Hello,

We hire out camera quadcopters to film crews and flying courses, and sell the same machine as a kit. Learners crash them daily. We need a frame kit for a 7 inch FPV quadcopter, 1,500 a year, without motors, electronics, cameras or battery.

It carries a 700 g battery on top and a 160 g action camera at the front, and flies at about 1.5 kg. Each motor pulls 18 N and should rise no more than 5 mm at that pull. Landings of 10 g are routine, in wet grass and dust. The complete frame should weigh under 300 g. Assembled, with the receiver aerial off, it must fit a carton 400 x 280 x 60 mm inside.

The propellers are 178 mm across; keep 20 mm between their discs. A level camera should see 100 degrees across with no propeller in the picture.

These parts bolt on:
- motors up to 35 mm across, four M3 on a 19 mm circle
- boards on a 30.5 mm square (M3) or a 20 mm square (M2), up to 18 mm high with their nuts
- a video unit 30 mm square, M2 on 20 or 25.5 mm squares, which needs moving air
- an FPV camera 19 to 20 mm wide, with a pivot screw and a second M2 side screw 5.8 mm above it, set 15 to 45 degrees up

We also need places for a satellite receiver, its aerial and two video antennas. Our mechanics must be able to change a bent arm without taking out the boards.

We aim to pay 80 dollars a kit ex works. I take it you have what the trade usually has: printing, sheet metal, turning, routing and milling, with outside firms for moulding, casting, extrusion, composite and metal stock, coatings and standard hardware.

Regards,
Fleet and kit sales

## Design

**What the loads come to**

Four motors at 18 N lift 72 N. The hard cases are landings: 10 g on 1.5 kg is about 150 N, or 75 N a foot if two feet share it. The battery then pushes on its seat with 0.7 x 98 = 69 N, and the action camera with 16 N. Thrust sets the stiffness of the arms, and landings set their strength.

**Keeping propellers out of the picture**

A square X is the obvious layout. At the smallest allowed pitch, 178 + 20 = 198 mm, its front discs leave a camera in the nose only about 31 degrees of clear view. I turn the front arms nearly sideways instead and sweep the rear arms back. From the middle of the board stack, the front motors sit 60.5 mm forward and 154.5 mm out, the rear ones 139 mm back and 114.5 mm out. From the camera's pivot the view is clear for 120 degrees in plan. Front and rear motors are 203.5 mm apart, which leaves 25.5 mm between discs. The price is long arms: 166 mm from the stack's middle to a front motor and 180 mm to a rear one.

**Arms that come out one at a time**

One plate with all four arms would be light and simple, but one bent arm would scrap it and the boards would have to come off. I use four separate arms, their roots clamped between a bottom and a middle plate. Each root has a 3.5 mm fork round its M3 stack screw, open toward the centre. To change an arm, the mechanic removes two screws, slackens the others and slides the arm out. The boards stay on their screws.

A four-pointed key in the centre spaces the plates and stops a root that slips inward. It lies 1 mm deep in the bottom plate, so it cannot turn. It shares the clamp with the arms, so its height has to match theirs: it is faced from 8 mm sheet to the measured thickness of that kit's arms plus the seat, with key and seat each held to 0.05 mm.

**What the arms are made of**

Carbon-epoxy sheet would make the stiffest arm for its mass, but it costs several times as much per area as aluminium or phenolic laminate, so at 80 dollars a kit I keep to those two. Solid phenolic is too soft: an arm 14 mm wide and 5 mm thick has 146 mm4, and at 8 GPa it rises 18 x 135³ / (3 x 8,000 x 146) = 13 mm.

Aluminium 7075-T6, 5 mm thick, is stiff enough but heavy when solid. A hollow 4.2 mm deep, routed from below, leaves a 0.8 mm skin and two flanges. It removes about 20 g from a front arm (1,685 mm² x 4.2 mm x 2.81 g/cm³) and 18 g from a rear one, 76 g in all. Without it the frame would pass 300 g.

The weakest section of the front arm lies 108 mm from the motor. It has two 2.5 mm flanges under a skin 18 mm wide, about 85 mm4. Thrust gives 18 x 108 x 3.1 / 85 = 71 MPa, against a yield near 500 MPa; the rear arm comes out the same. With an average of 70 mm4 the front motor rises 18 x 135³ / (3 x 71,700 x 70) = 2.9 mm. The rear arm, free over about 144 mm, rises 3.6 mm. The give of the clamp comes on top.

**Plates, and the battery on top**

The plates are 3 mm phenolic laminate, routed. It is cheap, about half as dense as aluminium, and does not short a board that touches it. The battery's plate rests on six points. Its longest bay is 66.3 mm, with 23.7 mm of solid width at the strap slots, so 69 N gives 69 x 66.3 / 4 / 35.5 = 32 MPa, against about 100. Four turned aluminium standoffs and the rear legs of the camera cage hold it 28 mm above the deck. Up to half the load can reach the rear standoffs, where the deck overhangs the bottom plate. Beside its lead window the deck has about 21 mm of solid width, so it sees 34.5 x 49.5 / 31.5 = 54 MPa. A 2 mm rubber pad keeps the battery off the 1.65 mm screw heads.

The boards stand on press nuts 3 mm high, with a 2 mm nylon spacer on each. Above the nuts there are 25 mm to the top plate, and the stack screws rise 21 mm.

**A nose that takes knocks**

Two milled 7075 sides, 6 mm thick and 20 mm apart, hold the FPV camera. Bent sheet would be cheaper, but its edge could not take the M3 threads that join the cage to four plates. A loop reaches 16 mm ahead of the camera's pivot. An arc slot locks the second camera screw from level to 75 degrees up. A short plate on the cage carries the action camera.

**Soft pieces, moulded**

Tip guards, side panels and tail mount are TPU, which gives in a crash. Printing needs no tools, but at half an hour apiece 6,000 guards would take 3,000 printer hours a year, so these pieces are moulded, with drafted walls. The guards also form the feet: they reach the floor 6 mm below the arms and hold the belly screws 1.35 mm clear of it with the arms unloaded. In a hard landing on flat ground the arms flex and the belly touches too; 75 N on a foot belongs to rough ground. The motor screws' heads pass through the guard and bear on the arm, so no TPU relaxes in the clamp.

The side panels slide down over the standoffs. Each has a scoop at the front and a window beside the video unit, with 35 mm between the panels. The tail mount holds a receiver tray, two antenna pockets and a raked socket for the aerial's tube.

**Wires, bought parts and assembly**

Motor wires run along each arm under a sawn ABS channel and enter the open side of the stack bay. Screws, press nuts, board spacers and the aerial's cap are bought; the screws carry threadlocker against vibration.

The nuts are pressed into the middle plate first. Key and plates are joined with their screws slack, the arms slide in, and the clamp is tightened. The board spacers are pushed down the stack screws, whose threads they grip. Cage, standoffs, panels, tail and top plates follow from above, then guards, covers and aerial.

**Check against the brief**

The changes called for below under landing are still missing from the model that follows; they must go in before it is released.

- Mass under 300 g: open. Arms, plates, cage and screws make about 225 g; with soft pieces, covers and tube, 256 g by estimate, before the arms and clamp plates are strengthened for landing. To be weighed with those changes in.
- Carton: met, at about 356 x 249 x 49 mm over guards and screw heads.
- Disc gap and view: met, 25.5 mm and 120 degrees.
- Motor rise under 5 mm: 3.6 mm at the rear before the clamp gives, to be tested.
- 10 g landing: on two feet the arm sees 75 x 130 x 3.1 / 85 = 356 MPa, below yield, but the laminate plates that clamp it may come near their strength: to be tested. Such landings are routine, and 7075-T6 has a fatigue strength of only about 160 MPa, so the arm's life has to be worked out too. On one foot the load doubles and the arm bends: missed there. Wider arm flanges and clamp plates of glass-epoxy must carry that 150 N, the plates still 3 mm thick because the stack screws have only 1 mm to spare under lifted boards. Flange width and plate stress have to be worked out, and the added mass may use up the 44 g left under 300 g.
- Daily crashes: not shown. A speed has to be agreed with the buyer, and nose, arms and tail tested at it.
- Battery: met by calculation. Action camera: met, since its plate, 16 mm of solid width at the slots, sees 16 x 34 / 4 / 24 = 5.7 MPa, against about 100.
- Motors, boards, video unit and camera: met on the stated patterns. The steel nut at the deck's centre stands as high as the press nuts that carry the boards, so solder joints above it need insulating. A short there can set the battery on fire, so nylon spacers lift the boards 2 mm clear of the nut; 18 + 2 = 20 mm still fits the screws' 21 mm. Boards on the 20 mm square have no press nuts under their holes, so four M2 nylon spacers 3 + 2 = 5 mm long must come loose in the kit for them, with four M2 screws 35 mm long (plates and arm 11 + 5 + 18 = 34 mm). The model holds only the assembled frame, so they have to be added to the packing list. Joints and parts under the boards have to be measured against those 2 mm. Tilt of 15 to 45 degrees: met.
- Moving air: scoops and windows provided, cooling to be tested.
- Receiver, aerial and antennas: met, with a tray 20 x 21 mm at its mouth, a socket for the 3 mm tube and two pockets 10 x 5.4 mm.
- Arm change with boards in place: met.
- Wet grass and dust: to be tested. The M3 screws are zinc-plated steel, to be bought in the same strength as blackened ones: those would rust if stored wet, and stainless ones could seize in the stainless press nuts and spoil the arm change.
- 1,500 a year: the routed, turned and moulded pieces suit it.
- Price: not costed; pieces, bought parts and assembly have to be added up against the 80 dollars before release. Laminate plates, aluminium arms and moulded soft pieces serve it.

Some weak spots I accept. The hollow makes the arms handed, so there are four patterns to stock, and a spare must match its kit's thickness, which has to be marked on both. The open section twists more easily than a solid one. Laminate clamp plates give more than aluminium ones. One I leave open: a long or steeply tilted lens may stand out past the loop. The buyer has to name the cameras, and the loop must then reach past them.

design.py (build123d, millimetres) builds the pieces and their assembly, and ends with product, the parts list, where each made piece names the folder of its shop programs. Its other words: bodies: what moves as one, the first standing still; joins: how the copies of a body hold; order: each copy with the way it comes from, and how far; carries: the load of its use; yearly: how many are made in a year; spec: the ratings, loads, sizes and flows of such a product; tools: tool points with their payload; tolerances: datums, sizes and fits that matter, by piece. Part 1 of 2:

FILE: design.py
"""Frame kit of a 7 inch FPV quadcopter, as sold: without motors, boards, camera or battery.

The origin lies on the floor under the middle of the board stack; the tail points to +x.
An outline is a list of corners (x, y, radius); a HALF outline is mirrored about the centre line.
"""
import math

from build123d import *


# Materials
LAMINATE = "phenolic laminate"
ALLOY = "aluminium 7075-T6"
TPU = "TPU"

# Layers, from the floor up
PLATE_T = 3
ARM_T = 5  # the four arms of a kit come from one sheet
STANDOFF_L = 28
PAD_T = 2  # keeps the battery off the screw heads
CAGE_STEP = 2.5
BOTTOM_Z = PLATE_T
ARM_Z = BOTTOM_Z + PLATE_T
MIDDLE_Z = ARM_Z + ARM_T
DECK_Z = MIDDLE_Z + PLATE_T
TOP_Z = DECK_Z + STANDOFF_L
PAD_Z = TOP_Z + PLATE_T
CAMERA_PLATE_Z = TOP_Z + CAGE_STEP

# Threads and their holes
M3, M3_PITCH, M3_CLEAR = 3, 0.5, 3.2
M2, M2_PITCH, M2_CLEAR = 2, 0.4, 2.2
COUNTERSINK_D = 6.8  # for ISO 10642 M3
DRILL_POINT = 118
LEAD_IN = 0.3
M3_MOUTH_D = M3_CLEAR + 2 * LEAD_IN  # on the side that the screw comes from

# Screw places on the right side
STACK_PITCH = 30.5  # flight controller standard, M3
SMALL_STACK_PITCH = 20  # small board standard, M2
CLAMP_X, CLAMP_Y = 7.5, 21.5
CAGE_GAP = 20  # micro camera standard, 19 to 20 wide
CAGE_T = 6
CAGE_Y = (CAGE_GAP + CAGE_T) / 2
FOOT_SCREW = (-77.5, CAGE_Y)
BROW_SCREW = (-73.5, CAGE_Y)
CROWN_SCREW = (-39.5, CAGE_Y)
LEG_SCREW = (-31.3, CAGE_Y)
MID_POST = (35, 17.3)
REAR_POST = (99.5, 13.7)

# Arms: an arm's own x runs outward from its motor axis
FRONT_MOTOR, FRONT_ANGLE = (-60.5, 154.5), 106.5
REAR_MOTOR, REAR_ANGLE = (139, 114.5), 40
MOTOR_CIRCLE, MOTOR_HOLE_D = 19, 3.6  # 28xx motor standard, 4 x M3
MOTOR_D = 35  # the largest 28xx motor; guards and covers stay outside it
MOTOR_RELIEF_D = 8.5
TIP_HOLE_X, TIP_HOLE_D = 12.7, 6
TIP_X, TIP_R = 21, 1.5
TIP_SHOULDER = (14, 6.8)
NECK = (-14.5, 6)
LOBES_HALF = [(-8, 12.2, 4), (-0.5, 8.8, 5), (6, 11.9, 4), (*TIP_SHOULDER, 6)]
FRONT_ARM_LEAD, FRONT_ARM_TRAIL = (-90, 6.6, 250), (-123, -8.6, 40)
REAR_ARM_LEAD, REAR_ARM_TRAIL = (-138, 8.3, 75), (-126, -7.4, 40)
WAIST_Y = 28
ROOT_PLAY = 0.1  # each root stands off the seams by this
KEY_PLAY = 0.2  # between a root and the key
FORK_W, FORK_MOUTH_R = 3.5, 1  # an arm slides on and off its stack screw, and the boards stay in place
FRONT_HEEL = [(-14, ROOT_PLAY, 0.5), (-15.5, 9, 4), (-35.2, 9, 2)]
REAR_HEEL = [(14, ROOT_PLAY, 0.5), (15.5, 9, 4), (38.5, 12, 3)]
KEY_REACH, KEY_WAIST, KEY_TIP_R, KEY_WAIST_R = 12, 4, 1.3, 3
KEY_SEAT, KEY_SEAT_PLAY = 1, 0.1  # the key lies so deep in the bottom plate, which clocks it
KEY_SHEET_T = 8  # the key is faced from this to its arms' measured thickness plus the seat, so that the plates clamp flat
KEY_MATCH = 0.05  # plus or minus, on the key's height and on its seat's depth

# The hollow under an arm leaves a skin on top, and two flanges that widen toward the root as the moment grows
ARM_SKIN, HOLLOW_R = 0.8, 1.6
HOLLOW_NECK_Y = 4.8
HOLLOW_END_HALF = [(-5.5, 3.4, HOLLOW_R), (-12.5, HOLLOW_NECK_Y, 5)]
FRONT_HOLLOW = [(-88, 4.4, 200), (-139, 12.2, 3), (-150, 3, HOLLOW_R), (-141.5, -1, 3), (-138.5, -14.5, HOLLOW_R), (-121, -5.9, 30)]
REAR_HOLLOW = [(-135, 5.1, 70), (-157, 15.3, HOLLOW_R), (-154.5, 1, 3), (-156, -3.2, HOLLOW_R), (-149, -7.5, 3), (-144, -4.2, 5)]
ROOT_WINDOW = [(1.6, 11.3), (4.2, 8.9), (11.3, 16), (1.6, 19.7)]  # a place of the body, between the plates

# Bottom plate and nose lip
NOSE_NOTCH = (-81.5, 7, 2)
NOSE_HALF = [NOSE_NOTCH, (-83.3, 9.7, 1.5), (-83.3, 16, 2), (-81, 17.8, 2), (-70, 18.4, 4)]
BOTTOM_HALF = [*NOSE_HALF, (-65, 16.3, 10), (-54, 16.5, 20), (-44, 20.2, 6), (-39, 20.2, 2), (-37.5, 21.3, 2), (-31.3, 21.3, 4),
               (-15.5, WAIST_Y, 3), (14, WAIST_Y, 3)]
BOTTOM_TAIL_HALF = [(28.5, 21.5, 4), (39.5, 21.5, 4), (39.5, 12, 3), (23, 10, 4), (16.5, 6, 3)]
BELLY_WINDOW_X, BELLY_WINDOW = -22, (17, 16, 4)
NOSE_WINDOW_X = (-69, -47.5)
NOSE_WINDOW = [(-8, 3, 1.5), (8.5, 3, 1.5), (5.5, 9.8, 2), (-4, 9.8, 2)]
LIP_HALF = [NOSE_NOTCH, (-84, 9.7, 1.5), (-84, 16, 2), (-81, 18.7, 2), (-68, 19.2, 3), (-68, 11, 2), (-74, 6, 3)]

# Middle plate
MIDDLE_HALF = [(-36.5, 21, 1.5), (-31, 21, 4), (-15.5, WAIST_Y, 3), (14, WAIST_Y, 3), (28.5, 21.8, 4), (51, 21.5, 5), (56, 19.7, 5),
               (79, 19.7, 5), (84, 21, 5), (93, 21, 5), (103.7, 16, 3), (103.7, 10.5, 3), (100.5, 7.5, 3)]
STACK_SLOT_X, STACK_SLOT = 7.5, (11, 3.5)
STACK_VENT_X, STACK_VENT_D = 21, 7
LEAD_WINDOW_HALF = [(40, 7, 1.5), (50, 11, 2)]
VIDEO_X, VIDEO_PITCHES = 68, (20, 25.5)  # video unit standards, M2
VIDEO_SLOT_X, VIDEO_SLOT_Y, VIDEO_SLOT = (61.5, 80.5), 5.3, (15, 3.5)
TAIL_WINDOW_X, TAIL_WINDOW = 94, (7, 16, 2)

# Press nut
NUT_D, NUT_H = 6, 3
NUT_SHANK_D, NUT_SHANK_L = 4.5, 2.5
NUT_KNURL, NUT_TEETH = 0.2, 20  # the knurl's tips are so much larger than the seat

# Board spacer
BOARD_LIFT = 2  # keeps solder joints off the steel nut at the deck's centre
BOARD_SPACER_GRIP = 0.1  # on the stack screw's thread

# Top plate and battery pad
TOP_HALF = [(-31.5, 5, 6), (-34.9, 10, 2), (-34.9, 16.7, 3), (-24, 16.7, 4), (-21, 15.3, 4), (27.5, 15.3, 2), (31, 21.2, 3), (39, 21.2, 3),
            (42, 18.7, 3), (96, 18.7, 10), (103.7, 17, 3.5), (103.7, 10.5, 3), (100.5, 7.5, 3)]
LONG_VENT = [(14, 4.7, 1.5), (41.5, 4, 1.5), (41.5, 9.7, 1.5), (28, 9.7, 20), (14, 8, 1.5)]
SMALL_VENTS = [[(48, 3.3, 1.5), (59.5, 3.3, 1.5), (48, 11.3, 1.5)],
               [(62, 9.7, 1.5), (75.5, 9.7, 1.5), (68.5, 3, 1.5)]]
TAIL_VENT = [(78.5, 3, 1.5), (87, 3, 1.5), (87, 11, 1.5)]
STRAP_SLOT_AT, STRAP_SLOT, STRAP_SLOT_ANGLE = (-1.5, 5.8), (11, 3), -30
TIE_SLOT_AT, TIE_SLOT = (-12.5, 10.7), (6, 3)
PAD_HALF = [(-3.5, 2, 1), (8, 2, 1.5), (-6, 10.5, 0.8), (-6, 12.7, 0.8), (30, 13.7, 3), (33, 13, 3), (40.5, 13, 3), (41, 18, 1),
            (90, 18, 1), (90, 15, 1), (75.5, 2, 1.5), (86, 2, 1)]

# Camera plate
CAMERA_PLATE_HALF = [(-73, 7, 3), (-77.1, 10, 2.5), (-77.1, 16.6, 3), (-70.5, 16.6, 3), (-68, 15, 3), (-45, 15, 3), (-42.5, 16.6, 3),
                     (-35.9, 16.6, 3), (-35.9, 10, 2.5), (-39.5, 6.5, 4)]
GILL_X, GILL_Y, GILL, GILL_ANGLE = (-65, -56.5, -48), 9.7, (5.5, 3), -40
CAMERA_SLOT_X, CAMERA_SLOT_Y, CAMERA_SLOT = (-65, -48), 3.5, (8, 3)

# Cage side, as (x, z)
CAGE = [(-82.3, ARM_Z, 0.6), (-73, ARM_Z, 0.6), (-73, 16.5, 4), (-68, 25, 20), (-62, 31.7, 5), (-51, 33.8, 30), (-40, 33.8, 5),
        (-35.3, DECK_Z, 0.6), (-26.5, DECK_Z, 0.6), (-31, 30.5, 2.5), (-26.8, 39, 2), (-27.7, TOP_Z, 0.6), (-36, TOP_Z, 1.6),
        (-36.6, CAMERA_PLATE_Z, 0.6), (-43, CAMERA_PLATE_Z, 1), (-45.5, 41.5, 2), (-67, 41.5, 2), (-70, CAMERA_PLATE_Z, 1),
        (-77.3, CAMERA_PLATE_Z, 1), (-84.3, 37, 30), (-91, 26, 2), (-84.3, 19, 4), (-82.3, 15.5, 5)]
CAGE_CHAMFER = 0.4
RECESS_DEPTH = 3
RECESS = [(-80.8, 16.5, 1.2), (-74.6, 16.5, 1.2), (-69.2, 25.9, 20), (-62.8, 33, 6), (-51, 35.4, 30), (-43, 36, 1.2), (-43, 40, 1.2),
          (-62, 40, 3), (-67, 36.3, 3), (-79.3, 36.3, 1.2), (-85, 24.5, 2)]
LOOP_WINDOW = [(-75.3, 42.7, 1.1), (-82.3, 34.8, 20), (-87.8, 25.8, 1.2), (-84.7, 22.3, 1.2), (-79.3, 25.5, 1.2), (-79.8, 30.5, 2)]
REAR_WINDOW = [(-53.5, 36.3, 1.1), (-41, 36.7, 4), (-35.7, 34.5, 1.1), (-35.7, 39.5, 1.2), (-42, 39.5, 3), (-45, 38.9, 3), (-53.5, 38.7, 1.1)]
CAMERA_PIVOT, CAMERA_PIVOT_D = (-74.5, 28.5), 2.8
CAGE_SLOT_W = 2.4
CAMERA_LOW_SLOT = ((-76.5, 24.6), (-71.8, 24.6))
TILT_SLOT_R = 5.8  # from the camera's pivot screw up to its second M2 screw
TILT_SLOT_ANGLES = (0, 37.5, 75)  # of up-tilt: the arc runs on to above the pivot, so that this screw locks the camera from level upward
CAMERA_TILT_SLOT = [(CAMERA_PIVOT[0] + TILT_SLOT_R * math.sin(a), CAMERA_PIVOT[1] + TILT_SLOT_R * math.cos(a)) for a in map(math.radians, TILT_SLOT_ANGLES)]
LIGHTENING_SLOT, LIGHTENING_DEPTH = ((-79.3, 19.5), (-74.6, 19.5)), 4.5
SPACER_AT = (-56.8, 37.6)
SPACER_D = 4
CAGE_TAP_DEPTH, BROW_TAP_DEPTH, FOOT_TAP_DEPTH, DRILL_PAST_TAP = 6, 5.8, 7, 1

# Standoff and cage spacer
STANDOFF_D = 5
POST_TAP_DEPTH, POST_DRILL_DEPTH = 7, 8.5

# Side panel, drawn for the right side
DRAFT = 1  # the walls of the TPU mouldings lean by this
SLEEVE_D, SLEEVE_BORE = 7.8, STANDOFF_D + 0.2
PANEL_X, PANEL_IN, PANEL_OUT = (37.8, 95.4), 17.5, 19.7
PANEL_KNEE_X = 90.5
PANEL_WALL = [(PANEL_X[0], 16.7, 0), (41, PANEL_IN, 0), (PANEL_KNEE_X, PANEL_IN, 3), (PANEL_X[1], 14.7, 0), (PANEL_X[1], 18.7, 0),
              (PANEL_KNEE_X, PANEL_OUT, 4), (52, PANEL_OUT, 0), (PANEL_X[0], 20.2, 0)]
PANEL_GAP_Z = (21.5, 37.5)
TAIL_Z = 22.5
PANEL_WINDOW_AT, PANEL_WINDOW = (67, 28.5), (30, 11, 0.8)
FIELD_END_X, FIELD_DEPTH, SILL_Z, FIELD_BEVEL = 84, 0.5, 22, (0.8, 1.5)  # the sunk field round the window
SEAM_W, SEAM_DEPTH = 0.7, 0.3
SEAM_Z = (18, 31.3)
PANEL_SEAM_X, SCOOP_SEAM_X, SCOOP_CREASE_X = 89.5, 46, (40, 50.5)
SCOOP_X, SCOOP_Y = 38.3, 24
SCOOP_ROOT_X, SCOOP_ROOT_Y = 51.5, 18
SCOOP_PLAN = [(SCOOP_X, SCOOP_ROOT_Y), (SCOOP_ROOT_X, SCOOP_ROOT_Y), (SCOOP_ROOT_X, PANEL_OUT), (45.7, 22.8, 3), (SCOOP_X, SCOOP_Y)]
SCOOP_SECTION = [(SCOOP_ROOT_Y, 14.3), (21.3, 14.4), (SCOOP_Y + 0.1, 17, 2), (SCOOP_Y + 0.1, 35, 4), (20.3, 41.6), (SCOOP_ROOT_Y, 41.7)]
DUCT_PLAN = [(SCOOP_X, 20.3), (40.5, 20.1), (41, 16), (49, 16), (48.5, 19.6), (45.3, 21.6, 2), (SCOOP_X, 22.8)]
DUCT_Z = (17.7, 35)

# Tail mount
TAIL_HALF = [(100.5, 17.3, 0), (104, 16.3, 4), (110, 13, 6), (141, 13, 2)]
TAIL_GAP_Z, TAIL_GAP_X, TAIL_GAP_Y = (28.5, 37.5), 102.5, 9.6
TRAY_Z, TAIL_ROUND = 33, 0.8
TAIL_SHOULDER = [(113.5, TOP_Z - 0.2, 3), (118, TRAY_Z, 1.5)]
TAIL_FLUTE_AT, TAIL_FLUTE_Y = (110, 30.5), 11.5  # the antenna block is stepped in on each side, down into the tray's wall
TRAY_X, TRAY, TRAY_FLOOR = 128.6, (20, 21.2, 0.8), 1.8
TRAY_WINDOW_X, TRAY_WINDOW = 127.5, (15, 17, 0.8)
ROOF_Z = 31.5
TAIL_HOLLOW = [(95, TAIL_Z), (116.3, TAIL_Z), (115.7, 32, 2), (113.2, 38.5, 1.2), (109, ROOF_Z, 1), (95.5, ROOF_Z)]
TAIL_HOLLOW_W = 18.4
SHUT_OFF_DRAFT = 3  # of the hollow's sides, whose core shuts on the cavity at the open front
AERIAL_X, AERIAL_Y, AERIAL_MOUTH = 102.2, 6.2, (10, 5.4)
AERIAL_FOOT = (5, 4.6)

# Antenna tube and cap
ANTENNA_X, ANTENNA_RAKE = 110, 31
TUBE_D, TUBE_BORE, TUBE_L = 3, 2, 98
SOCKET_DEPTH, SOCKET_GRIP, WIRE_HOLE_DEPTH = 9, 0.3, 15
DIMPLE_DEPTH = 3  # a start for the socket's drill
CAP_D, CAP_L = 4.8, 17
CAP_DEPTH = 15

# Arm guard, in its arm's frame
SOLE_T, SOLE_MARGIN, GUARD_PLAY = 2.5, 0.4, 0.1
SOLE_HEEL = (-17, NECK[1] + SOLE_MARGIN, 2)
SOLE_SHOULDER = [(12, 8.3, 6), (16.2, 8.3, 0)]
HEEL_T, HEEL_RAMP_X = 4.5, (-13, -10.5)
SOLE_POCKET, SOLE_POCKET_X, SOLE_FLOOR = (23, 5), -3.5, 1.2
SCREW_HEAD_CLEAR = 6  # the heads of the M3 x 8 motor screws pass through the sole and bear on the arm
TONGUE_X, TONGUE_W, TONGUE_H, TONGUE_GRIP = -15.2, 2.4, 3, 0.4  # squeezed between the arm's flanges, it holds the heel up
TOE_WALL, TOE_RISE, TOE_R, TOE_END_R, TOE_ROUND = 3.2, 2, 3, 1.2, 1
TOE_RELIEF_D = MOTOR_D + 2 * GUARD_PLAY  # above the pad the toe's ends are cut back round the motor
TOE_BARB, BARB_LAND = 0.6, 0.5
FOOT_X, FOOT_RAMP_X, FOOT_ROUND = 11, (13, 20.5), 0.9
PEG_H = 1.2

# Wire cover
COVER_L, COVER_W, COVER_H, COVER_WALL, COVER_R = 95, 9.5, 4, 0.8, 1.5
COVER_FOOT = 1.6
LEAD_ROOM = 3  # between a motor and its cover, at least
FRONT_COVER_END, REAR_COVER_END = -23, -MOTOR_D / 2 - LEAD_ROOM

UNDERSIDE = Plane((0, 0, 0), x_dir=(1, 0, 0), z_dir=(0, 0, -1))
ON_BASE = (Align.CENTER, Align.CENTER, Align.MIN)


def outline(corners):
    """The face inside a polygon whose corners are rounded, each to its own radius."""
    if sum(a[0] * b[1] - a[1] * b[0] for a, b in zip(corners, corners[1:] + corners[:1])) < 0:
        corners = corners[::-1]
    points = [Vector(c[0], c[1]) for c in corners]
    bends = []
    for k, (p, corner) in enumerate(zip(points, corners)):
        radius = corner[2] if len(corner) > 2 else 0
        back, ahead = (points[k - 1] - p).normalized(), (points[(k + 1) % len(points)] - p).normalized()
        half = math.radians(back.get_angle(ahead)) / 2
        reach, rise = radius / math.tan(half), radius / math.sin(half) - radius
        bends.append((p + back * reach, p + (back + ahead).normalized() * rise, p + ahead * reach) if radius else (p,))
    edges = []
    for bend, following in zip(bends, bends[1:] + bends[:1]):
        if len(bend) == 3:
            edges.append(Edge.make_three_point_arc(*bend))
        edges.append(Edge.make_line(bend[-1], following[0]))
    return Face(Wire(edges))


def mirrored(corners):
    return [(c[0], -c[1], *c[2:]) for c in reversed(corners)]


def both_halves(half):
    return [*half, *mirrored(half)]


def pairs(*places):
    """Each place, and its twin on the left side."""
    return [(x, side * y) for x, y in places for side in (1, -1)]


def square(pitch, x=0):
    return pairs((x - pitch / 2, pitch / 2), (x + pitch / 2, pitch / 2))


def from_below(place, z):
    return Location((*place, z), (180, 0, 0))


def slanted_pair(x, y, angle):
    return [Location((x, side * y), side * angle) for side in (1, -1)]


STACK_SCREWS = square(STACK_PITCH)
CLAMP_SCREWS = [*pairs((-CLAMP_X, CLAMP_Y), (CLAMP_X, CLAMP_Y)), (0, 0)]
PRESS_NUTS = STACK_SCREWS + CLAMP_SCREWS
BELLY_SCREWS = PRESS_NUTS + pairs(FOOT_SCREW, LEG_SCREW, MID_POST)
POST_SCREWS = pairs(LEG_SCREW, MID_POST, REAR_POST)
MOTOR_HOLES = square(MOTOR_CIRCLE / math.sqrt(2))
TIP_ANGLE = math.atan2(TIP_SHOULDER[1], TIP_X - TIP_SHOULDER[0])
ANTENNA_WAY = Vector(math.sin(math.radians(ANTENNA_RAKE)), 0, math.cos(math.radians(ANTENNA_RAKE)))
ANTENNA_MOUTH = Plane((ANTENNA_X, 0, TOP_Z), x_dir=(0, 1, 0), z_dir=ANTENNA_WAY)
ANTENNA_SEAT = ANTENNA_MOUTH.offset(-SOCKET_DEPTH)


def on_arm(motor, angle, corners):
    """Places of the body, in the frame of a right arm."""
    turned = [Vector(c[0] - motor[0], c[1] - motor[1]).rotate(Axis.Z, -angle) for c in corners]
    return [(p.X, p.Y, *c[2:]) for p, c in zip(turned, corners)]


def root_corners(way, heel):
    """A root's edge from the waist, along the cross seam, the key and the centre seam, to its heel."""
    flank = math.atan2(KEY_WAIST, KEY_REACH - KEY_WAIST)
    reach = KEY_REACH + (KEY_PLAY - ROOT_PLAY * math.cos(flank)) / math.sin(flank)
    waist = KEY_WAIST + KEY_PLAY / (math.sin(flank) + math.cos(flank))
    return [(way * ROOT_PLAY, WAIST_Y, 0.5), (way * ROOT_PLAY, reach, 2), (way * waist, waist, KEY_WAIST_R),
            (way * reach, ROOT_PLAY, 2), *heel]


def arm(frame, way, lead, root, trail, hollow, post_screw):
    """A right arm. frame: its motor axis and angle; way: -1 in front, 1 behind; root and post_screw are places of the body."""
    pad = [(*NECK, 5), *LOBES_HALF]
    centre, stack_screw, *screws = on_arm(*frame, [(0, 0), (way * STACK_PITCH / 2, STACK_PITCH / 2), (way * CLAMP_X, CLAMP_Y), post_screw])
    with BuildPart() as part:
        with BuildSketch() as plan:
            add(outline([*pad, (TIP_X, 0, TIP_R), *mirrored(pad), trail, *on_arm(*frame, root), lead]))
            # The fork opens toward the key, and lets the small stack's screw through too
            SlotArc(Edge.make_line(stack_screw, centre), FORK_W, mode=Mode.SUBTRACT)
            fillet(plan.vertices().sort_by_distance(centre)[:2], FORK_MOUTH_R)
        extrude(amount=ARM_T)
        # The chamfer leads the root in between the plates
        chamfer(part.edges().group_by(Axis.Z)[0], LEAD_IN)
        with BuildSketch():
            add(outline([*HOLLOW_END_HALF, *hollow, *mirrored(HOLLOW_END_HALF)]))
        extrude(amount=ARM_T - ARM_SKIN, mode=Mode.SUBTRACT)
        with BuildSketch():
            add(outline(on_arm(*frame, [(way * x, y, HOLLOW_R) for x, y in ROOT_WINDOW])))
        extrude(amount=ARM_T, mode=Mode.SUBTRACT)
        with Locations(*MOTOR_HOLES):
            Hole(MOTOR_HOLE_D / 2)
        with Locations(*[from_below(p, 0) for p in screws]):
            CounterSinkHole(M3_CLEAR / 2, M3_MOUTH_D / 2, counter_sink_angle=90)
        Hole(MOTOR_RELIEF_D / 2)
        with Locations((TIP_HOLE_X, 0)):
            Hole(TIP_HOLE_D / 2)
    return part.part


def make_front_arm():
    return arm((FRONT_MOTOR, FRONT_ANGLE), -1, FRONT_ARM_LEAD, root_corners(-1, FRONT_HEEL), FRONT_ARM_TRAIL, FRONT_HOLLOW, LEG_SCREW)


def make_rear_arm():
    return arm((REAR_MOTOR, REAR_ANGLE), 1, REAR_ARM_LEAD, root_corners(1, REAR_HEEL)[::-1], REAR_ARM_TRAIL, REAR_HOLLOW, MID_POST)


def make_left_front_arm():
    return mirror(make_front_arm(), Plane.XZ)


def make_left_rear_arm():
    return mirror(make_rear_arm(), Plane.XZ)


def key_star():
    quarter = [(Vector(KEY_REACH, 0), KEY_TIP_R), (Vector(KEY_WAIST, KEY_WAIST), KEY_WAIST_R)]
    return outline([(*tuple(p.rotate(Axis.Z, turn))[:2], r) for turn in range(0, 360, 90) for p, r in quarter])


def make_root_key():
    """A four-pointed star that spaces the plates and stops each arm root; drawn with its underside up"""
    with BuildPart() as part:
        with BuildSketch():
            add(key_star())
        extrude(amount=ARM_T + KEY_SEAT)
        with Locations((0, 0, ARM_T + KEY_SEAT)):
            CounterSinkHole(M3_CLEAR / 2, M3_MOUTH_D / 2, counter_sink_angle=90)
    return part.part


def make_bottom_plate():
    with BuildPart() as part:
        with BuildSketch():
            add(outline(both_halves(BOTTOM_HALF + BOTTOM_TAIL_HALF)))
            with Locations(*[(x, 0) for x in NOSE_WINDOW_X]):
                add([outline(NOSE_WINDOW), outline(mirrored(NOSE_WINDOW))], mode=Mode.SUBTRACT)
            with Locations((BELLY_WINDOW_X, 0)):
                RectangleRounded(*BELLY_WINDOW, mode=Mode.SUBTRACT)
        extrude(amount=PLATE_T)
        with BuildSketch(Plane.XY.offset(PLATE_T)):
            add(key_star())
            offset(amount=KEY_SEAT_PLAY)
        extrude(amount=-KEY_SEAT, mode=Mode.SUBTRACT)
        with Locations(*[from_below(p, 0) for p in BELLY_SCREWS]):
            CounterSinkHole(M3_CLEAR / 2, M3_MOUTH_D / 2, counter_sink_angle=90)
        with Locations(*square(SMALL_STACK_PITCH)):
            Hole(M2_CLEAR / 2)
    return part.part


def make_nose_lip():
    """Drawn with its countersunk underside up."""
    with BuildPart() as part:
        with BuildSketch():
            add(outline(both_halves(LIP_HALF)))
        extrude(amount=PLATE_T)
        with Locations(*[(*p, PLATE_T) for p in pairs(FOOT_SCREW)]):
            CounterSinkHole(M3_CLEAR / 2, COUNTERSINK_D / 2, counter_sink_angle=90)
    return part.part


def make_middle_plate():
    with BuildPart() as part:
        with BuildSketch():
            add(outline(both_halves(MIDDLE_HALF)))
            add(outline(both_halves(LEAD_WINDOW_HALF)), mode=Mode.SUBTRACT)
            with GridLocations(2 * STACK_SLOT_X, 0, 2, 1):
                SlotOverall(*STACK_SLOT, rotation=90, mode=Mode.SUBTRACT)
            with GridLocations(2 * STACK_VENT_X, 0, 2, 1):
                Circle(STACK_VENT_D / 2, mode=Mode.SUBTRACT)
            with Locations(*pairs(*[(x, VIDEO_SLOT_Y) for x in VIDEO_SLOT_X])):
                SlotOverall(*VIDEO_SLOT, mode=Mode.SUBTRACT)
            with Locations((TAIL_WINDOW_X, 0)):
                RectangleRounded(*TAIL_WINDOW, mode=Mode.SUBTRACT)
        extrude(amount=PLATE_T)
        with Locations(*[(*p, PLATE_T) for p in PRESS_NUTS]):
            CounterSinkHole(NUT_SHANK_D / 2, NUT_SHANK_D / 2 + LEAD_IN, counter_sink_angle=90)
        with Locations(*[from_below(p, 0) for p in POST_SCREWS]):
            CounterSinkHole(M3_CLEAR / 2, M3_MOUTH_D / 2, counter_sink_angle=90)
        with Locations(*square(SMALL_STACK_PITCH), *[p for pitch in VIDEO_PITCHES for p in square(pitch, VIDEO_X)]):
            Hole(M2_CLEAR / 2)
    return part.part


def vents(shapes):
    return [outline(corners) for shape in shapes for corners in (shape, mirrored(shape))]


def make_top_plate():
    with BuildPart() as part:
        with BuildSketch():
            add(outline(both_halves(TOP_HALF)))
            add(vents([LONG_VENT, *SMALL_VENTS, TAIL_VENT]), mode=Mode.SUBTRACT)
            with Locations(*slanted_pair(*STRAP_SLOT_AT, STRAP_SLOT_ANGLE)):
                SlotOverall(*STRAP_SLOT, mode=Mode.SUBTRACT)
            with Locations(*pairs(TIE_SLOT_AT)):
                SlotOverall(*TIE_SLOT, mode=Mode.SUBTRACT)
        extrude(amount=PLATE_T)
        with Locations(*[(*p, PLATE_T) for p in POST_SCREWS]):
            CounterSinkHole(M3_CLEAR / 2, M3_MOUTH_D / 2, counter_sink_angle=90)
    return part.part


def make_battery_pad():
    with BuildPart() as part:
        with BuildSketch():
            add(outline(both_halves(PAD_HALF)))
            add(vents([LONG_VENT, *SMALL_VENTS]), mode=Mode.SUBTRACT)
        extrude(amount=PAD_T)
    return part.part


def make_camera_plate():
    with BuildPart() as part:
        with BuildSketch():
            add(outline(both_halves(CAMERA_PLATE_HALF)))
            with Locations(*[place for x in GILL_X for place in slanted_pair(x, GILL_Y, GILL_ANGLE)]):
                SlotOverall(*GILL, mode=Mode.SUBTRACT)
            with Locations(*pairs(*[(x, CAMERA_SLOT_Y) for x in CAMERA_SLOT_X])):
                SlotOverall(*CAMERA_SLOT, mode=Mode.SUBTRACT)
        extrude(amount=PLATE_T)
        with Locations(*[(*p, PLATE_T) for p in pairs(BROW_SCREW, CROWN_SCREW)]):
            CounterSinkHole(M3_CLEAR / 2, M3_MOUTH_D / 2, counter_sink_angle=90)
    return part.part


def tapped_hole(d, pitch, tap_depth, drill_depth):
    """The room of a blind tapped hole with its lead-in, from the origin along +z."""
    core = (d - pitch) / 2
    point = core / math.tan(math.radians(DRILL_POINT / 2))
    with BuildPart() as room:
        with BuildSketch(Plane.XZ):
            add(outline([(0, 0), (d / 2 + pitch / 4, 0), (d / 2, pitch / 4), (d / 2, tap_depth), (core, tap_depth), (core, drill_depth), (0, drill_depth + point)]))
        revolve(axis=Axis.Z)
    return room.part


# The cage's tapped holes: x, z of the mouth, the way in along z, depth of thread
CROWN_TAP_DEPTH = CAMERA_PLATE_Z - max(z for _, z, _ in REAR_WINDOW) + 2 * M3_PITCH
CAGE_TAPS = [(FOOT_SCREW[0], ARM_Z, 1, FOOT_TAP_DEPTH), (LEG_SCREW[0], DECK_Z, 1, CAGE_TAP_DEPTH), (LEG_SCREW[0], TOP_Z, -1, CAGE_TAP_DEPTH),
             (CROWN_SCREW[0], CAMERA_PLATE_Z, -1, CROWN_TAP_DEPTH), (BROW_SCREW[0], CAMERA_PLATE_Z, -1, BROW_TAP_DEPTH)]


def make_left_cage_side():
    outside = Plane.XZ.offset(CAGE_GAP / 2 + CAGE_T)
    with BuildPart() as part:
        with BuildSketch(outside):
            add(outline(CAGE))
        extrude(amount=-CAGE_T)
        rims = part.edges().group_by(Axis.Y)
        chamfer(rims[0] + rims[-1], CAGE_CHAMFER)
        with BuildSketch(outside):
            add(outline(RECESS))
        extrude(amount=-RECESS_DEPTH, mode=Mode.SUBTRACT)
        with BuildSketch(outside):
            SlotArc(Edge.make_line(*LIGHTENING_SLOT), CAGE_SLOT_W)
        extrude(amount=-LIGHTENING_DEPTH, mode=Mode.SUBTRACT)
        with BuildSketch(outside):
            add([outline(LOOP_WINDOW), outline(REAR_WINDOW)])
            SlotArc(Edge.make_line(*CAMERA_LOW_SLOT), CAGE_SLOT_W)
            SlotArc(Edge.make_three_point_arc(*CAMERA_TILT_SLOT), CAGE_SLOT_W)
            with Locations(CAMERA_PIVOT):
                Circle(CAMERA_PIVOT_D / 2)
            with Locations(SPACER_AT):
                Circle(M2_CLEAR / 2)
        extrude(amount=-CAGE_T, mode=Mode.SUBTRACT)
        for x, z, way, depth in CAGE_TAPS:
            room = tapped_hole(M3, M3_PITCH, depth, depth + DRILL_PAST_TAP)
            with Locations(Plane((x, -CAGE_Y, z), z_dir=(0, 0, way))):
                add(room, mode=Mode.SUBTRACT)
    return part.part


def make_right_cage_side():
    return mirror(make_left_cage_side(), Plane.XZ)


def post(d, length, thread, pitch):
    room = tapped_hole(thread, pitch, POST_TAP_DEPTH, POST_DRILL_DEPTH)
    with BuildPart() as part:
        Cylinder(d / 2, length, align=ON_BASE)
        chamfer(part.edges().filter_by(GeomType.CIRCLE), LEAD_IN)
        with Locations(Plane.XY, Plane((0, 0, length), z_dir=(0, 0, -1))):
            add(room, mode=Mode.SUBTRACT)
    return part.part


def make_standoff():
    return post(STANDOFF_D, STANDOFF_L, M3, M3_PITCH)


def make_cage_spacer():
    return post(SPACER_D, CAGE_GAP, M2, M2_PITCH)


def drafted_band(z0, z1, way):
    """A section across the panel's parting, between two heights: it narrows (way 1) or widens (way -1) to both sides."""
    reach = STANDOFF_L / 2
    lean = way * reach * math.tan(math.radians(DRAFT))
    return outline([(-reach, z0 + lean), (0, z0), (reach, z0 + lean), (reach, z1 - lean), (0, z1), (-reach, z1 - lean)])


def sleeve_bore(length):
    """The room of a standoff in a sleeve, with a lead-in at its lower end."""
    with BuildPart() as room:
        with BuildSketch(Plane.XZ):
            add(outline([(0, 0), (SLEEVE_BORE / 2 + LEAD_IN, 0), (SLEEVE_BORE / 2, LEAD_IN), (SLEEVE_BORE / 2, length), (0, length)]))
        revolve(axis=Axis.Z)
    return room.part


def scoop_duct():
    """The air way from the scoop's mouth through the panel's wall."""
    with BuildPart() as room:
        with BuildSketch():
            add(outline(DUCT_PLAN))
        extrude(amount=TOP_Z)
        with BuildSketch(Plane((0, SCOOP_Y, 0), x_dir=(0, 1, 0), z_dir=(1, 0, 0))):
            add(drafted_band(*DUCT_Z, -1))
        extrude(amount=REAR_POST[0], mode=Mode.INTERSECT)
    return room.part


def panel_seams():
    """Shallow grooves: one upright and one across on the scoop, one upright behind the field."""
    (z0, z1), (x0, x1) = SEAM_Z, SCOOP_CREASE_X
    with BuildPart() as room:
        with BuildSketch(Plane.XZ.offset(-SCOOP_Y)):
            with Locations(*[(x, (z0 + z1) / 2) for x in (SCOOP_SEAM_X, PANEL_SEAM_X)]):
                Rectangle(SEAM_W, z1 - z0)
            with Locations(((x0 + x1) / 2, z1)):
                Rectangle(x1 - x0, SEAM_W)
        extrude(amount=SCOOP_Y - PANEL_OUT + SEAM_DEPTH)
        with BuildSketch():
            with Locations((0, -SEAM_DEPTH)):
                add(outline(SCOOP_PLAN))
        extrude(amount=TOP_Z, mode=Mode.SUBTRACT)
    return room.part


def make_right_side_panel():
    duct, seams, bore, field = scoop_duct(), panel_seams(), sleeve_bore(STANDOFF_L), PANEL_OUT - FIELD_DEPTH
    along = (Vector(REAR_POST) - Vector(MID_POST)).normalized()
    parting = Plane(MID_POST, x_dir=Vector(0, 0, 1).cross(along), z_dir=along)
    outside = Plane.XZ.offset(-PANEL_OUT)
    with BuildPart() as part:
        with BuildSketch(Plane.XY.offset(DECK_Z)):
            add(outline(PANEL_WALL))
            with Locations(MID_POST):
                Circle(SLEEVE_D / 2)
        extrude(amount=STANDOFF_L)
        # The front sleeve is two rings, with the standoff bare between them
        with BuildSketch(Plane((0, MID_POST[1], 0), x_dir=(0, 1, 0), z_dir=(1, 0, 0))):
            add(drafted_band(*PANEL_GAP_Z, -1))
        extrude(amount=PANEL_X[0], mode=Mode.SUBTRACT)
        # The rear sleeve ends under the tail mount's rings
        with BuildPart():
            with BuildSketch(Plane.XY.offset(DECK_Z)):
                add(outline([PANEL_WALL[3], REAR_POST, (REAR_POST[0] + 1, REAR_POST[1] + SLEEVE_D / 2 - 0.2), PANEL_WALL[4]]))
                with Locations(REAR_POST):
                    Circle(SLEEVE_D / 2)
            extrude(amount=STANDOFF_L)
            with BuildSketch(parting):
                add(drafted_band(0, TAIL_Z, 1))
            extrude(amount=REAR_POST[0], mode=Mode.INTERSECT)
        with BuildSketch(parting):
            add(drafted_band(DECK_Z, TOP_Z, 1))
        extrude(amount=REAR_POST[0], both=True, mode=Mode.INTERSECT)
        # Air scoop
        with BuildPart():
            with BuildSketch():
                add(outline(SCOOP_PLAN))
            extrude(amount=TOP_Z)
            with BuildSketch(Plane.YZ):
                add(outline(SCOOP_SECTION))
            extrude(amount=REAR_POST[0], mode=Mode.INTERSECT)
        add(duct, mode=Mode.SUBTRACT)
        with BuildSketch(outside):
            with Locations(PANEL_WINDOW_AT):
                RectangleRounded(*PANEL_WINDOW)
        extrude(amount=PANEL_OUT - PANEL_IN, taper=3 * DRAFT, mode=Mode.SUBTRACT)
        # The field is sunk above the sill and bevelled at the top; below the sill it leans in
        with BuildSketch(Plane.YZ.offset(SCOOP_ROOT_X)):
            add(outline([(PANEL_OUT, SILL_Z), (field, SILL_Z), (field, TOP_Z - FIELD_BEVEL[1]), (field - FIELD_BEVEL[0], TOP_Z), (SCOOP_Y, TOP_Z)]))
            add(outline([(PANEL_OUT, SILL_Z - FIELD_BEVEL[1]), (field, DECK_Z), (SCOOP_Y, DECK_Z)]))
        extrude(amount=FIELD_END_X - SCOOP_ROOT_X, mode=Mode.SUBTRACT)
        add(seams, mode=Mode.SUBTRACT)
        with Locations((*MID_POST, DECK_Z), (*REAR_POST, DECK_Z)):
            add(bore, mode=Mode.SUBTRACT)
    return part.part


def make_left_side_panel():
    return mirror(make_right_side_panel(), Plane.XZ)


def tail_gaps(length=SLEEVE_D):
    """The room between the upper and lower rings, on both sides; it widens forward."""
    (z0, z1), width = TAIL_GAP_Z, SLEEVE_D + 2
    with BuildPart() as room:
        for ahead in (0, length):
            lean = ahead * math.tan(math.radians(DRAFT))
            with BuildSketch(Plane.YZ.offset(TAIL_GAP_X - ahead)):
                with Locations((TAIL_GAP_Y + width / 2, (z0 + z1) / 2)):
                    Rectangle(width + 2 * lean, z1 - z0 + 2 * lean)
        loft(ruled=True)
        mirror(about=Plane.XZ)
    return room.part


def tail_hollow():
    """The room under the antenna block, where the leads come in."""
    with BuildPart() as room:
        with BuildSketch(Plane.XZ):
            add(outline(TAIL_HOLLOW))
        extrude(amount=TAIL_HOLLOW_W, both=True)
        with BuildSketch(Plane.XY.offset(TAIL_Z)):
            with Locations((ANTENNA_X, 0)):
                Rectangle(2 * TAIL_HOLLOW_W, TAIL_HOLLOW_W)
        extrude(amount=TOP_Z - TAIL_Z, taper=SHUT_OFF_DRAFT, mode=Mode.INTERSECT)
    return room.part


def aerial_pockets():
    """A pocket for a video antenna on each side: its back wall is raked, and its foot is open for the lead."""
    with BuildPart() as room:
        for z, (length, width), lean in ((ROOF_Z, AERIAL_FOOT, 0.2), (TOP_Z, AERIAL_MOUTH, 0)):
            with BuildSketch(Plane.XY.offset(z)):
                with Locations((AERIAL_X + lean + length / 2, AERIAL_Y)):
                    SlotOverall(length, width)
        loft(ruled=True)
        mirror(about=Plane.XZ)
    return room.part


def tail_flutes():
    """The step in each side of the antenna block; its floor runs out on the tray's wall."""
    (x, z), end = TAIL_FLUTE_AT, TAIL_SHOULDER[1][0] + TAIL_ROUND
    lean = (TOP_Z - z) * math.tan(math.radians(DRAFT))
    with BuildPart() as room:
        with BuildSketch(Plane.XZ):
            add(outline([(x, z, 1.5), (end, TRAY_Z), (end, TOP_Z), (x - lean, TOP_Z)]))
        extrude(amount=-TRAY[1])
        with BuildSketch(Plane.YZ):
            add(outline([(TAIL_FLUTE_Y, z), (TRAY[1], z), (TRAY[1], TOP_Z), (TAIL_FLUTE_Y - lean, TOP_Z)]))
        extrude(amount=TRAY_X, mode=Mode.INTERSECT)
        mirror(about=Plane.XZ)
    return room.part


def tail_moulding():
    """The tail mount before the tube's socket is drilled."""
    rooms, height = [tail_gaps(), tail_hollow(), aerial_pockets(), tail_flutes()], TOP_Z - TAIL_Z
    bore, rings = sleeve_bore(height), [(*p, TAIL_Z) for p in pairs(REAR_POST)]
    front, back = TAIL_HALF[0][0] - 1, TAIL_HALF[-1][0] + 1
    with BuildPart() as part:
        with BuildSketch(Plane.XY.offset(TAIL_Z)):
            add(outline(both_halves(TAIL_HALF)))
        extrude(amount=height, taper=DRAFT)
        with BuildSketch(Plane.XZ):
            add(outline([(front, TAIL_Z), (front, TAIL_SHOULDER[0][1]), *TAIL_SHOULDER, (back, TRAY_Z), (back, TAIL_Z)]))
        extrude(amount=TRAY[1], both=True, mode=Mode.INTERSECT)
        rim = [e for f in part.faces() if f.normal_at().Z > 0.3 for e in f.edges() if abs(e.center().Y) > TAIL_GAP_Y or e.center().X > back - 2]
        fillet(rim, TAIL_ROUND)
        with Locations(*rings):
            Cone(SLEEVE_D / 2, SLEEVE_D / 2 - height * math.tan(math.radians(DRAFT / 2)), height, align=ON_BASE)
        # Tray for a satellite receiver, which rests on a ledge
        with BuildSketch(Plane((0, 0, TRAY_Z + 1), x_dir=(1, 0, 0), z_dir=(0, 0, -1))):
            with Locations((TRAY_X, 0)):
                RectangleRounded(*TRAY)
        extrude(amount=TRAY_Z + 1 - TAIL_Z - TRAY_FLOOR, taper=DRAFT, mode=Mode.SUBTRACT)
        with BuildSketch(Plane.XY.offset(TAIL_Z)):
            with Locations((TRAY_WINDOW_X, 0)):
                RectangleRounded(*TRAY_WINDOW)
        extrude(amount=TRAY_FLOOR, taper=DRAFT, mode=Mode.SUBTRACT)
        add(rooms, mode=Mode.SUBTRACT)
        with Locations(*rings):
            add(bore, mode=Mode.SUBTRACT)
        # A dimple leads the tube in
        with Locations(ANTENNA_MOUTH.offset(-DIMPLE_DEPTH)):
            Cone(0, 2 * DIMPLE_DEPTH * math.tan(math.radians(ANTENNA_RAKE + 5)), 2 * DIMPLE_DEPTH, align=ON_BASE, mode=Mode.SUBTRACT)
    return part.part


def make_tail_mount():
    moulding, socket = tail_moulding(), (TUBE_D - SOCKET_GRIP) / 2
    point = (socket - TUBE_BORE / 2) / math.tan(math.radians(DRILL_POINT / 2))
    with BuildPart() as part:
        add(moulding)
        with BuildSketch(Plane(ANTENNA_MOUTH.origin, x_dir=ANTENNA_MOUTH.x_dir, z_dir=ANTENNA_MOUTH.y_dir)):
            add(outline([(0, 0), (socket, 0), (socket, SOCKET_DEPTH), (TUBE_BORE / 2, SOCKET_DEPTH + point), (TUBE_BORE / 2, WIRE_HOLE_DEPTH), (0, WIRE_HOLE_DEPTH)]))
        revolve(axis=Axis(ANTENNA_MOUTH.origin, ANTENNA_WAY), mode=Mode.SUBTRACT)
    return part.part


def toe_vee(stand_off, radius, run_on=0):
    """Corners of a vee that stands off the arm's tip flanks, from one end of the toe to the other."""
    sin, cos = math.sin(TIP_ANGLE), math.cos(TIP_ANGLE)
    x, y = TIP_SHOULDER[0] + stand_off * sin - run_on * cos, TIP_SHOULDER[1] + stand_off * cos + run_on * sin
    return [(x, y), (TIP_X + stand_off / sin, 0, radius), (x, -y)]


def tip_room(stand_off):
    """The plan of the room inside the toe, open toward the arm's root."""
    vee = toe_vee(stand_off, TIP_R + min(stand_off, 0), TOE_WALL)
    return outline([*vee, (0, vee[2][1]), (0, vee[0][1])])


def make_arm_guard():
    """Its sole's top face is z = 0."""
    sole_half = [SOLE_HEEL, (NECK[0], SOLE_HEEL[1], 2), *[(x, y + SOLE_MARGIN, r) for x, y, r in LOBES_HALF[:-1]], *SOLE_SHOULDER]
    sole = outline([*sole_half, (TIP_X, 0, TIP_R), *mirrored(sole_half)])
    outer = toe_vee(TOE_WALL, TOE_R)
    toe = [(FOOT_X, 0, 2), (*outer[0], TOE_END_R), outer[1], (*outer[2], TOE_END_R)]
    with BuildPart() as part:
        with BuildSketch():
            add(outline(toe))
        extrude(amount=ARM_T + TOE_RISE, taper=DRAFT)
        fillet(part.edges().group_by(Axis.Z)[-1], TOE_ROUND)
        # The toe's barb hooks over the tip, behind a lead-in
        extrude(tip_room(GUARD_PLAY), amount=ARM_T, mode=Mode.SUBTRACT)
        extrude(tip_room(-TOE_BARB), amount=ARM_T + TOE_RISE, mode=Mode.SUBTRACT)
        with BuildSketch(Plane.XY.offset(ARM_T + TOE_RISE)):
            add(tip_room(GUARD_PLAY))
        with BuildSketch(Plane.XY.offset(ARM_T + BARB_LAND)):
            add(tip_room(-TOE_BARB))
        loft(ruled=True, mode=Mode.SUBTRACT)
        with Locations((0, 0, ARM_T)):
            Cone(TOE_RELIEF_D / 2, TOE_RELIEF_D / 2 + GUARD_PLAY, TOE_RISE, align=ON_BASE, mode=Mode.SUBTRACT)
        # The sole, with a deeper heel
        with BuildPart():
            with BuildSketch(UNDERSIDE):
                add(sole)
            extrude(amount=HEEL_T, taper=2 * DRAFT)
            with BuildSketch(Plane.XZ):
                add(outline([(HEEL_RAMP_X[0], -HEEL_T), (HEEL_RAMP_X[1], -SOLE_T, 2), (TIP_X, -SOLE_T), (TIP_X, -HEEL_T)]))
            extrude(amount=TIP_X, both=True, mode=Mode.SUBTRACT)
        # The toe runs on downward as a landing foot
        with BuildPart() as foot:
            with BuildSketch(UNDERSIDE):
                add(outline(toe))
            extrude(amount=ARM_Z, taper=2 * DRAFT)
            fillet(foot.edges().group_by(Axis.Z)[0], FOOT_ROUND)
            with BuildSketch(Plane.XZ):
                add(outline([(0, -SOLE_T), (FOOT_RAMP_X[0], -SOLE_T, 5), (FOOT_RAMP_X[1], -ARM_Z), (0, -ARM_Z)]))
            extrude(amount=TIP_X, both=True, mode=Mode.SUBTRACT)
        # A peg in the tip hole keeps the toe on the tip
        with Locations((TIP_HOLE_X, 0)):
            Cone((TIP_HOLE_D - GUARD_PLAY) / 2, TIP_HOLE_D / 2 - LEAD_IN, PEG_H, align=ON_BASE)
        with BuildPart() as tongue:
            with BuildSketch():
                with Locations((TONGUE_X, 0)):
                    RectangleRounded(TONGUE_W, 2 * HOLLOW_NECK_Y + TONGUE_GRIP, TONGUE_W / 3)
            extrude(amount=TONGUE_H)
            chamfer(tongue.edges().group_by(Axis.Z)[-1], 2 * LEAD_IN)
        with BuildSketch(Plane.XY.offset(-HEEL_T)):
            with Locations((SOLE_POCKET_X, 0)):
                SlotOverall(*SOLE_POCKET)
        extrude(amount=HEEL_T - SOLE_FLOOR, taper=2 * DRAFT, mode=Mode.SUBTRACT)
        with Locations(*MOTOR_HOLES):
            Hole(SCREW_HEAD_CLEAR / 2)
    return part.part


def cover_section():
    """Corners of the wire cover's section (y, z): a channel whose legs turn in to take the adhesive."""
    out, inside = COVER_W / 2, COVER_W / 2 - COVER_WALL
    half = [(out, COVER_H, COVER_R), (out, 0, 0.4), (out - COVER_FOOT, 0, 0), (out - COVER_FOOT, COVER_WALL, 0), (inside, COVER_WALL, 0),
            (inside, COVER_H - COVER_WALL, COVER_R - COVER_WALL)]
    return [*half, *[(-y, z, r) for y, z, r in reversed(half)]]


def make_wire_cover():
    with BuildPart() as part:
        with BuildSketch(Plane.YZ):
            add(outline(cover_section()))
        extrude(amount=-COVER_L)
    return part.part

def make_antenna_tube():
    with BuildPart() as part:
        with BuildSketch():
            Circle(TUBE_D / 2)
            Circle(TUBE_BORE / 2, mode=Mode.SUBTRACT)
        extrude(amount=TUBE_L)
    return part.part


def make_antenna_cap():
    with BuildPart() as part:
        Cylinder(CAP_D / 2, CAP_L, align=ON_BASE)
        fillet(part.edges().sort_by(Axis.Z)[-1], CAP_D / 2 - 0.2)
        fillet(part.edges().sort_by(Axis.Z)[0], 0.4)
        Cylinder((TUBE_D - SOCKET_GRIP) / 2, CAP_DEPTH, align=ON_BASE, mode=Mode.SUBTRACT)
    return part.part


def make_press_nut():
    tips = (NUT_SHANK_D + NUT_KNURL) / 2
    with BuildPart() as part:
        with BuildSketch(UNDERSIDE):
            Circle(tips)
        extrude(amount=NUT_SHANK_L)
        chamfer(part.edges().sort_by(Axis.Z)[0], LEAD_IN)
        with BuildSketch(UNDERSIDE):
            with PolarLocations(tips, NUT_TEETH):
                RegularPolygon(NUT_KNURL, 4)
        extrude(amount=NUT_SHANK_L, mode=Mode.SUBTRACT)
        Cylinder(NUT_D / 2, NUT_H, align=ON_BASE)
        chamfer(part.edges().sort_by(Axis.Z)[-1], LEAD_IN)
        Hole(M3 / 2)
    return part.part


def make_board_spacer():
    with BuildPart() as part:
        Cylinder(NUT_D / 2, BOARD_LIFT, align=ON_BASE)
        Hole((M3 - BOARD_SPACER_GRIP) / 2)
    return part.part


def socket_screw(d, length, head, key, key_depth):
    """head: the half section (r, z) of the head, from the shank to the axis."""
    top = head[-1][1]
    with BuildPart() as part:
        with BuildSketch(Plane.XZ):
            add(outline([(0, -length), (d * 0.38, -length), (d / 2, d * 0.12 - length), *head]))
        revolve(axis=Axis.Z)
        with BuildSketch(Plane.XY.offset(top)):
            RegularPolygon(key / 2, 6, major_radius=False)
        extrude(amount=-key_depth, mode=Mode.SUBTRACT)
    return part.part


def make_button_screw(length):
    """ISO 7380 M3."""
    return socket_screw(M3, length, [(1.5, 0), (2.85, 0), (2.85, 0.3), (2.2, 1.3, 2.5), (1.2, 1.65), (0, 1.65)], 2, 1.1)


def make_lip_screw():
    """ISO 10642 M3 x 12."""
    return socket_screw(M3, 12, [(1.5, -1.86), (3.36, 0), (0, 0)], 2, 1.1)


def make_spacer_screw():
    """ISO 4762 M2 x 8."""
    return socket_screw(M2, 8, [(1, 0), (1.9, 0), (1.9, 2, 0.2), (0, 2)], 1.5, 1)


def arm_place(motor, angle, side, z):
    return Location((motor[0], side * motor[1], z), (0, 0, side * angle))


TIPS = [(motor, angle, side) for motor, angle in ((FRONT_MOTOR, FRONT_ANGLE), (REAR_MOTOR, REAR_ANGLE)) for side in (1, -1)]
COVER_ENDS = [FRONT_COVER_END] * 2 + [REAR_COVER_END] * 2
WEB_Y = CAGE_GAP / 2 + CAGE_T - RECESS_DEPTH

if __name__ == "__main__":
    guard, cover, board_spacer = make_arm_guard(), make_wire_cover(), make_board_spacer()
    standoff, nut, lip_screw, spacer_screw = make_standoff(), make_press_nut(), make_lip_screw(), make_spacer_screw()
    plate_screw, clamp_screw, post_screw, stack_screw = (make_button_screw(length) for length in (8, 14, 16, 35))
    assembly = Compound(children=[
        Location((0, 0, BOTTOM_Z)) * make_bottom_plate(),  # Bottom plate-1
        from_below((0, 0), BOTTOM_Z) * make_nose_lip(),  # Nose lip-1
        from_below((0, 0), MIDDLE_Z) * make_root_key(),  # Root key-1
        arm_place(*TIPS[0], ARM_Z) * make_front_arm(),  # Front arm-1
        arm_place(*TIPS[1], ARM_Z) * make_left_front_arm(),  # Left front arm-1
        arm_place(*TIPS[2], ARM_Z) * make_rear_arm(),  # Rear arm-1
        arm_place(*TIPS[3], ARM_Z) * make_left_rear_arm(),  # Left rear arm-1
        Location((0, 0, MIDDLE_Z)) * make_middle_plate(),  # Middle plate-1
        *[Location((*p, DECK_Z)) * nut for p in PRESS_NUTS],  # Press nut
        *[from_below(p, BOTTOM_Z) * stack_screw for p in STACK_SCREWS],  # Stack screw
        *[Location((*p, DECK_Z + NUT_H)) * board_spacer for p in STACK_SCREWS],  # Board spacer
        *[from_below(p, BOTTOM_Z) * clamp_screw for p in CLAMP_SCREWS],  # Clamp screw
        Location() * make_left_cage_side(),  # Left cage side-1
        Location() * make_right_cage_side(),  # Right cage side-1
        Location((SPACER_AT[0], CAGE_GAP / 2, SPACER_AT[1]), (90, 0, 0)) * make_cage_spacer(),  # Cage spacer-1
        *[Location((SPACER_AT[0], side * WEB_Y, SPACER_AT[1]), (-side * 90, 0, 0)) * spacer_screw for side in (1, -1)],  # Spacer screw
        *[from_below(p, 0) * lip_screw for p in pairs(FOOT_SCREW)],  # Lip screw
        *[Location((*p, DECK_Z)) * standoff for p in pairs(MID_POST, REAR_POST)],  # Standoff
        *[from_below(p, BOTTOM_Z) * post_screw for p in pairs(LEG_SCREW, MID_POST)],  # Post screw
        *[from_below(p, MIDDLE_Z) * plate_screw for p in pairs(REAR_POST)],  # Plate screw
        Location() * make_left_side_panel(),  # Left side panel-1
        Location() * make_right_side_panel(),  # Right side panel-1
        Location() * make_tail_mount(),  # Tail mount-1
        Location((0, 0, TOP_Z)) * make_top_plate(),  # Top plate-1
        *[Location((*p, PAD_Z)) * plate_screw for p in POST_SCREWS],  # Plate screw
        Location((0, 0, CAMERA_PLATE_Z)) * make_camera_plate(),  # Camera plate-1
        *[Location((*p, CAMERA_PLATE_Z + PLATE_T)) * plate_screw for p in pairs(BROW_SCREW, CROWN_SCREW)],  # Plate screw
        Location((0, 0, PAD_Z)) * make_battery_pad(),  # Battery pad-1
        *[arm_place(*tip, ARM_Z) * guard for tip in TIPS],  # Arm guard
        *[arm_place(*tip, MIDDLE_Z) * Location((end, 0, 0)) * cover for tip, end in zip(TIPS, COVER_ENDS)],  # Wire cover
        ANTENNA_SEAT.location * make_antenna_tube(),  # Antenna tube-1
        ANTENNA_SEAT.offset(TUBE_L - CAP_DEPTH).location * make_antenna_cap(),  # Antenna cap-1
    ])


def copies(name, first, last):
    return [f"{name}-{k}" for k in range(first, last + 1)]


def made(name, material, finish):
    return {name: {"folder": name.lower().replace(" ", "_"), "material": material, "finish": finish}}


ARMS = ["Front arm-1", "Left front arm-1", "Rear arm-1", "Left rear arm-1"]
FORK_WAYS = [[x, y, 0] for x, y in pairs((-1, 1), (1, 1))]
STANDOFF_SCREWS = [*copies("Post screw", 3, 4), *copies("Plate screw", 1, 2)]
BATTERY_KG, ACTION_CAMERA_KG, MOTOR_THRUST = 0.7, 0.16, 18
UP, DOWN = [0, 0, 1], [0, 0, -1]
CARBON_BLACK, YELLOW, ANODISED = "#1d1d1f plastic", "#ffb81c plastic", "#242427 anodised aluminium"

product = {
    "name": "7 inch FPV quadcopter frame",
    "yearly": 1500,
    "pieces": {
        **made("Bottom plate", LAMINATE, CARBON_BLACK),
        **made("Nose lip", LAMINATE, CARBON_BLACK),
        **made("Root key", LAMINATE, CARBON_BLACK),
        **made("Front arm", ALLOY, ANODISED),
        **made("Left front arm", ALLOY, ANODISED),
        **made("Rear arm", ALLOY, ANODISED),
        **made("Left rear arm", ALLOY, ANODISED),
        **made("Middle plate", LAMINATE, CARBON_BLACK),
        **made("Top plate", LAMINATE, CARBON_BLACK),
        **made("Camera plate", LAMINATE, CARBON_BLACK),
        **made("Left cage side", ALLOY, ANODISED),
        **made("Right cage side", ALLOY, ANODISED),
        **made("Cage spacer", "aluminium 6061-T6", "anodised aluminium"),
        **made("Standoff", "aluminium 6061-T6", ANODISED),
        **made("Left side panel", TPU, YELLOW),
        **made("Right side panel", TPU, YELLOW),
        **made("Tail mount", TPU, YELLOW),
        **made("Arm guard", TPU, YELLOW),
        **made("Battery pad", "rubber", "black rubber"),
        **made("Wire cover", "ABS", "black plastic"),
        **made("Antenna tube", "HDPE", "black plastic"),
        "Antenna cap": {"bought": "soft vinyl end cap for 3 mm tube, 17 long", "material": "TPE", "finish": "black plastic"},
        "Press nut": {"bought": "knurled press nut M3, 6 x 3, shank 4.5", "material": "stainless steel 304", "finish": "stainless steel",
                      "threads": [{"male": False, "d": M3, "pitch": M3_PITCH, "from": [0, 0, NUT_H], "to": [0, 0, -NUT_SHANK_L]}]},
        "Board spacer": {"bought": "self-retaining nylon spacer M3, 6 x 2", "material": "nylon", "finish": "black plastic"},
        # Every screw has a patch of threadlocker against the motors' vibration
        "Stack screw": {"bought": "ISO7380 M3x35", "finish": "zinc-plated steel"},
        "Clamp screw": {"bought": "ISO7380 M3x14", "finish": "zinc-plated steel"},
        "Post screw": {"bought": "ISO7380 M3x16", "finish": "zinc-plated steel"},
        "Plate screw": {"bought": "ISO7380 M3x8", "finish": "zinc-plated steel"},
        "Lip screw": {"bought": "ISO10642 M3x12", "finish": "zinc-plated steel"},
        "Spacer screw": {"bought": "ISO4762 M2x8", "finish": "stainless steel"},
    },
    "bodies": {"frame": ["Bottom plate-1"]},
    "joins": [
        *[[nut, "Middle plate-1", "press"] for nut in copies("Press nut", 1, 9)],
        *[[guard, arm_copy, "snap"] for guard, arm_copy in zip(copies("Arm guard", 1, 4), ARMS)],  # by the toe's barb and the heel's tongue
        *[[cover, arm_copy, "glue"] for cover, arm_copy in zip(copies("Wire cover", 1, 4), ARMS)],  # double-sided tape
        ["Battery pad-1", "Top plate-1", "glue"],  # the pad's self-adhesive back
        *[[spacer, screw, "press"] for spacer, screw in zip(copies("Board spacer", 1, 4), copies("Stack screw", 1, 4))],
        ["Antenna tube-1", "Tail mount-1", "press"],
        ["Antenna cap-1", "Antenna tube-1", "press"],
    ],
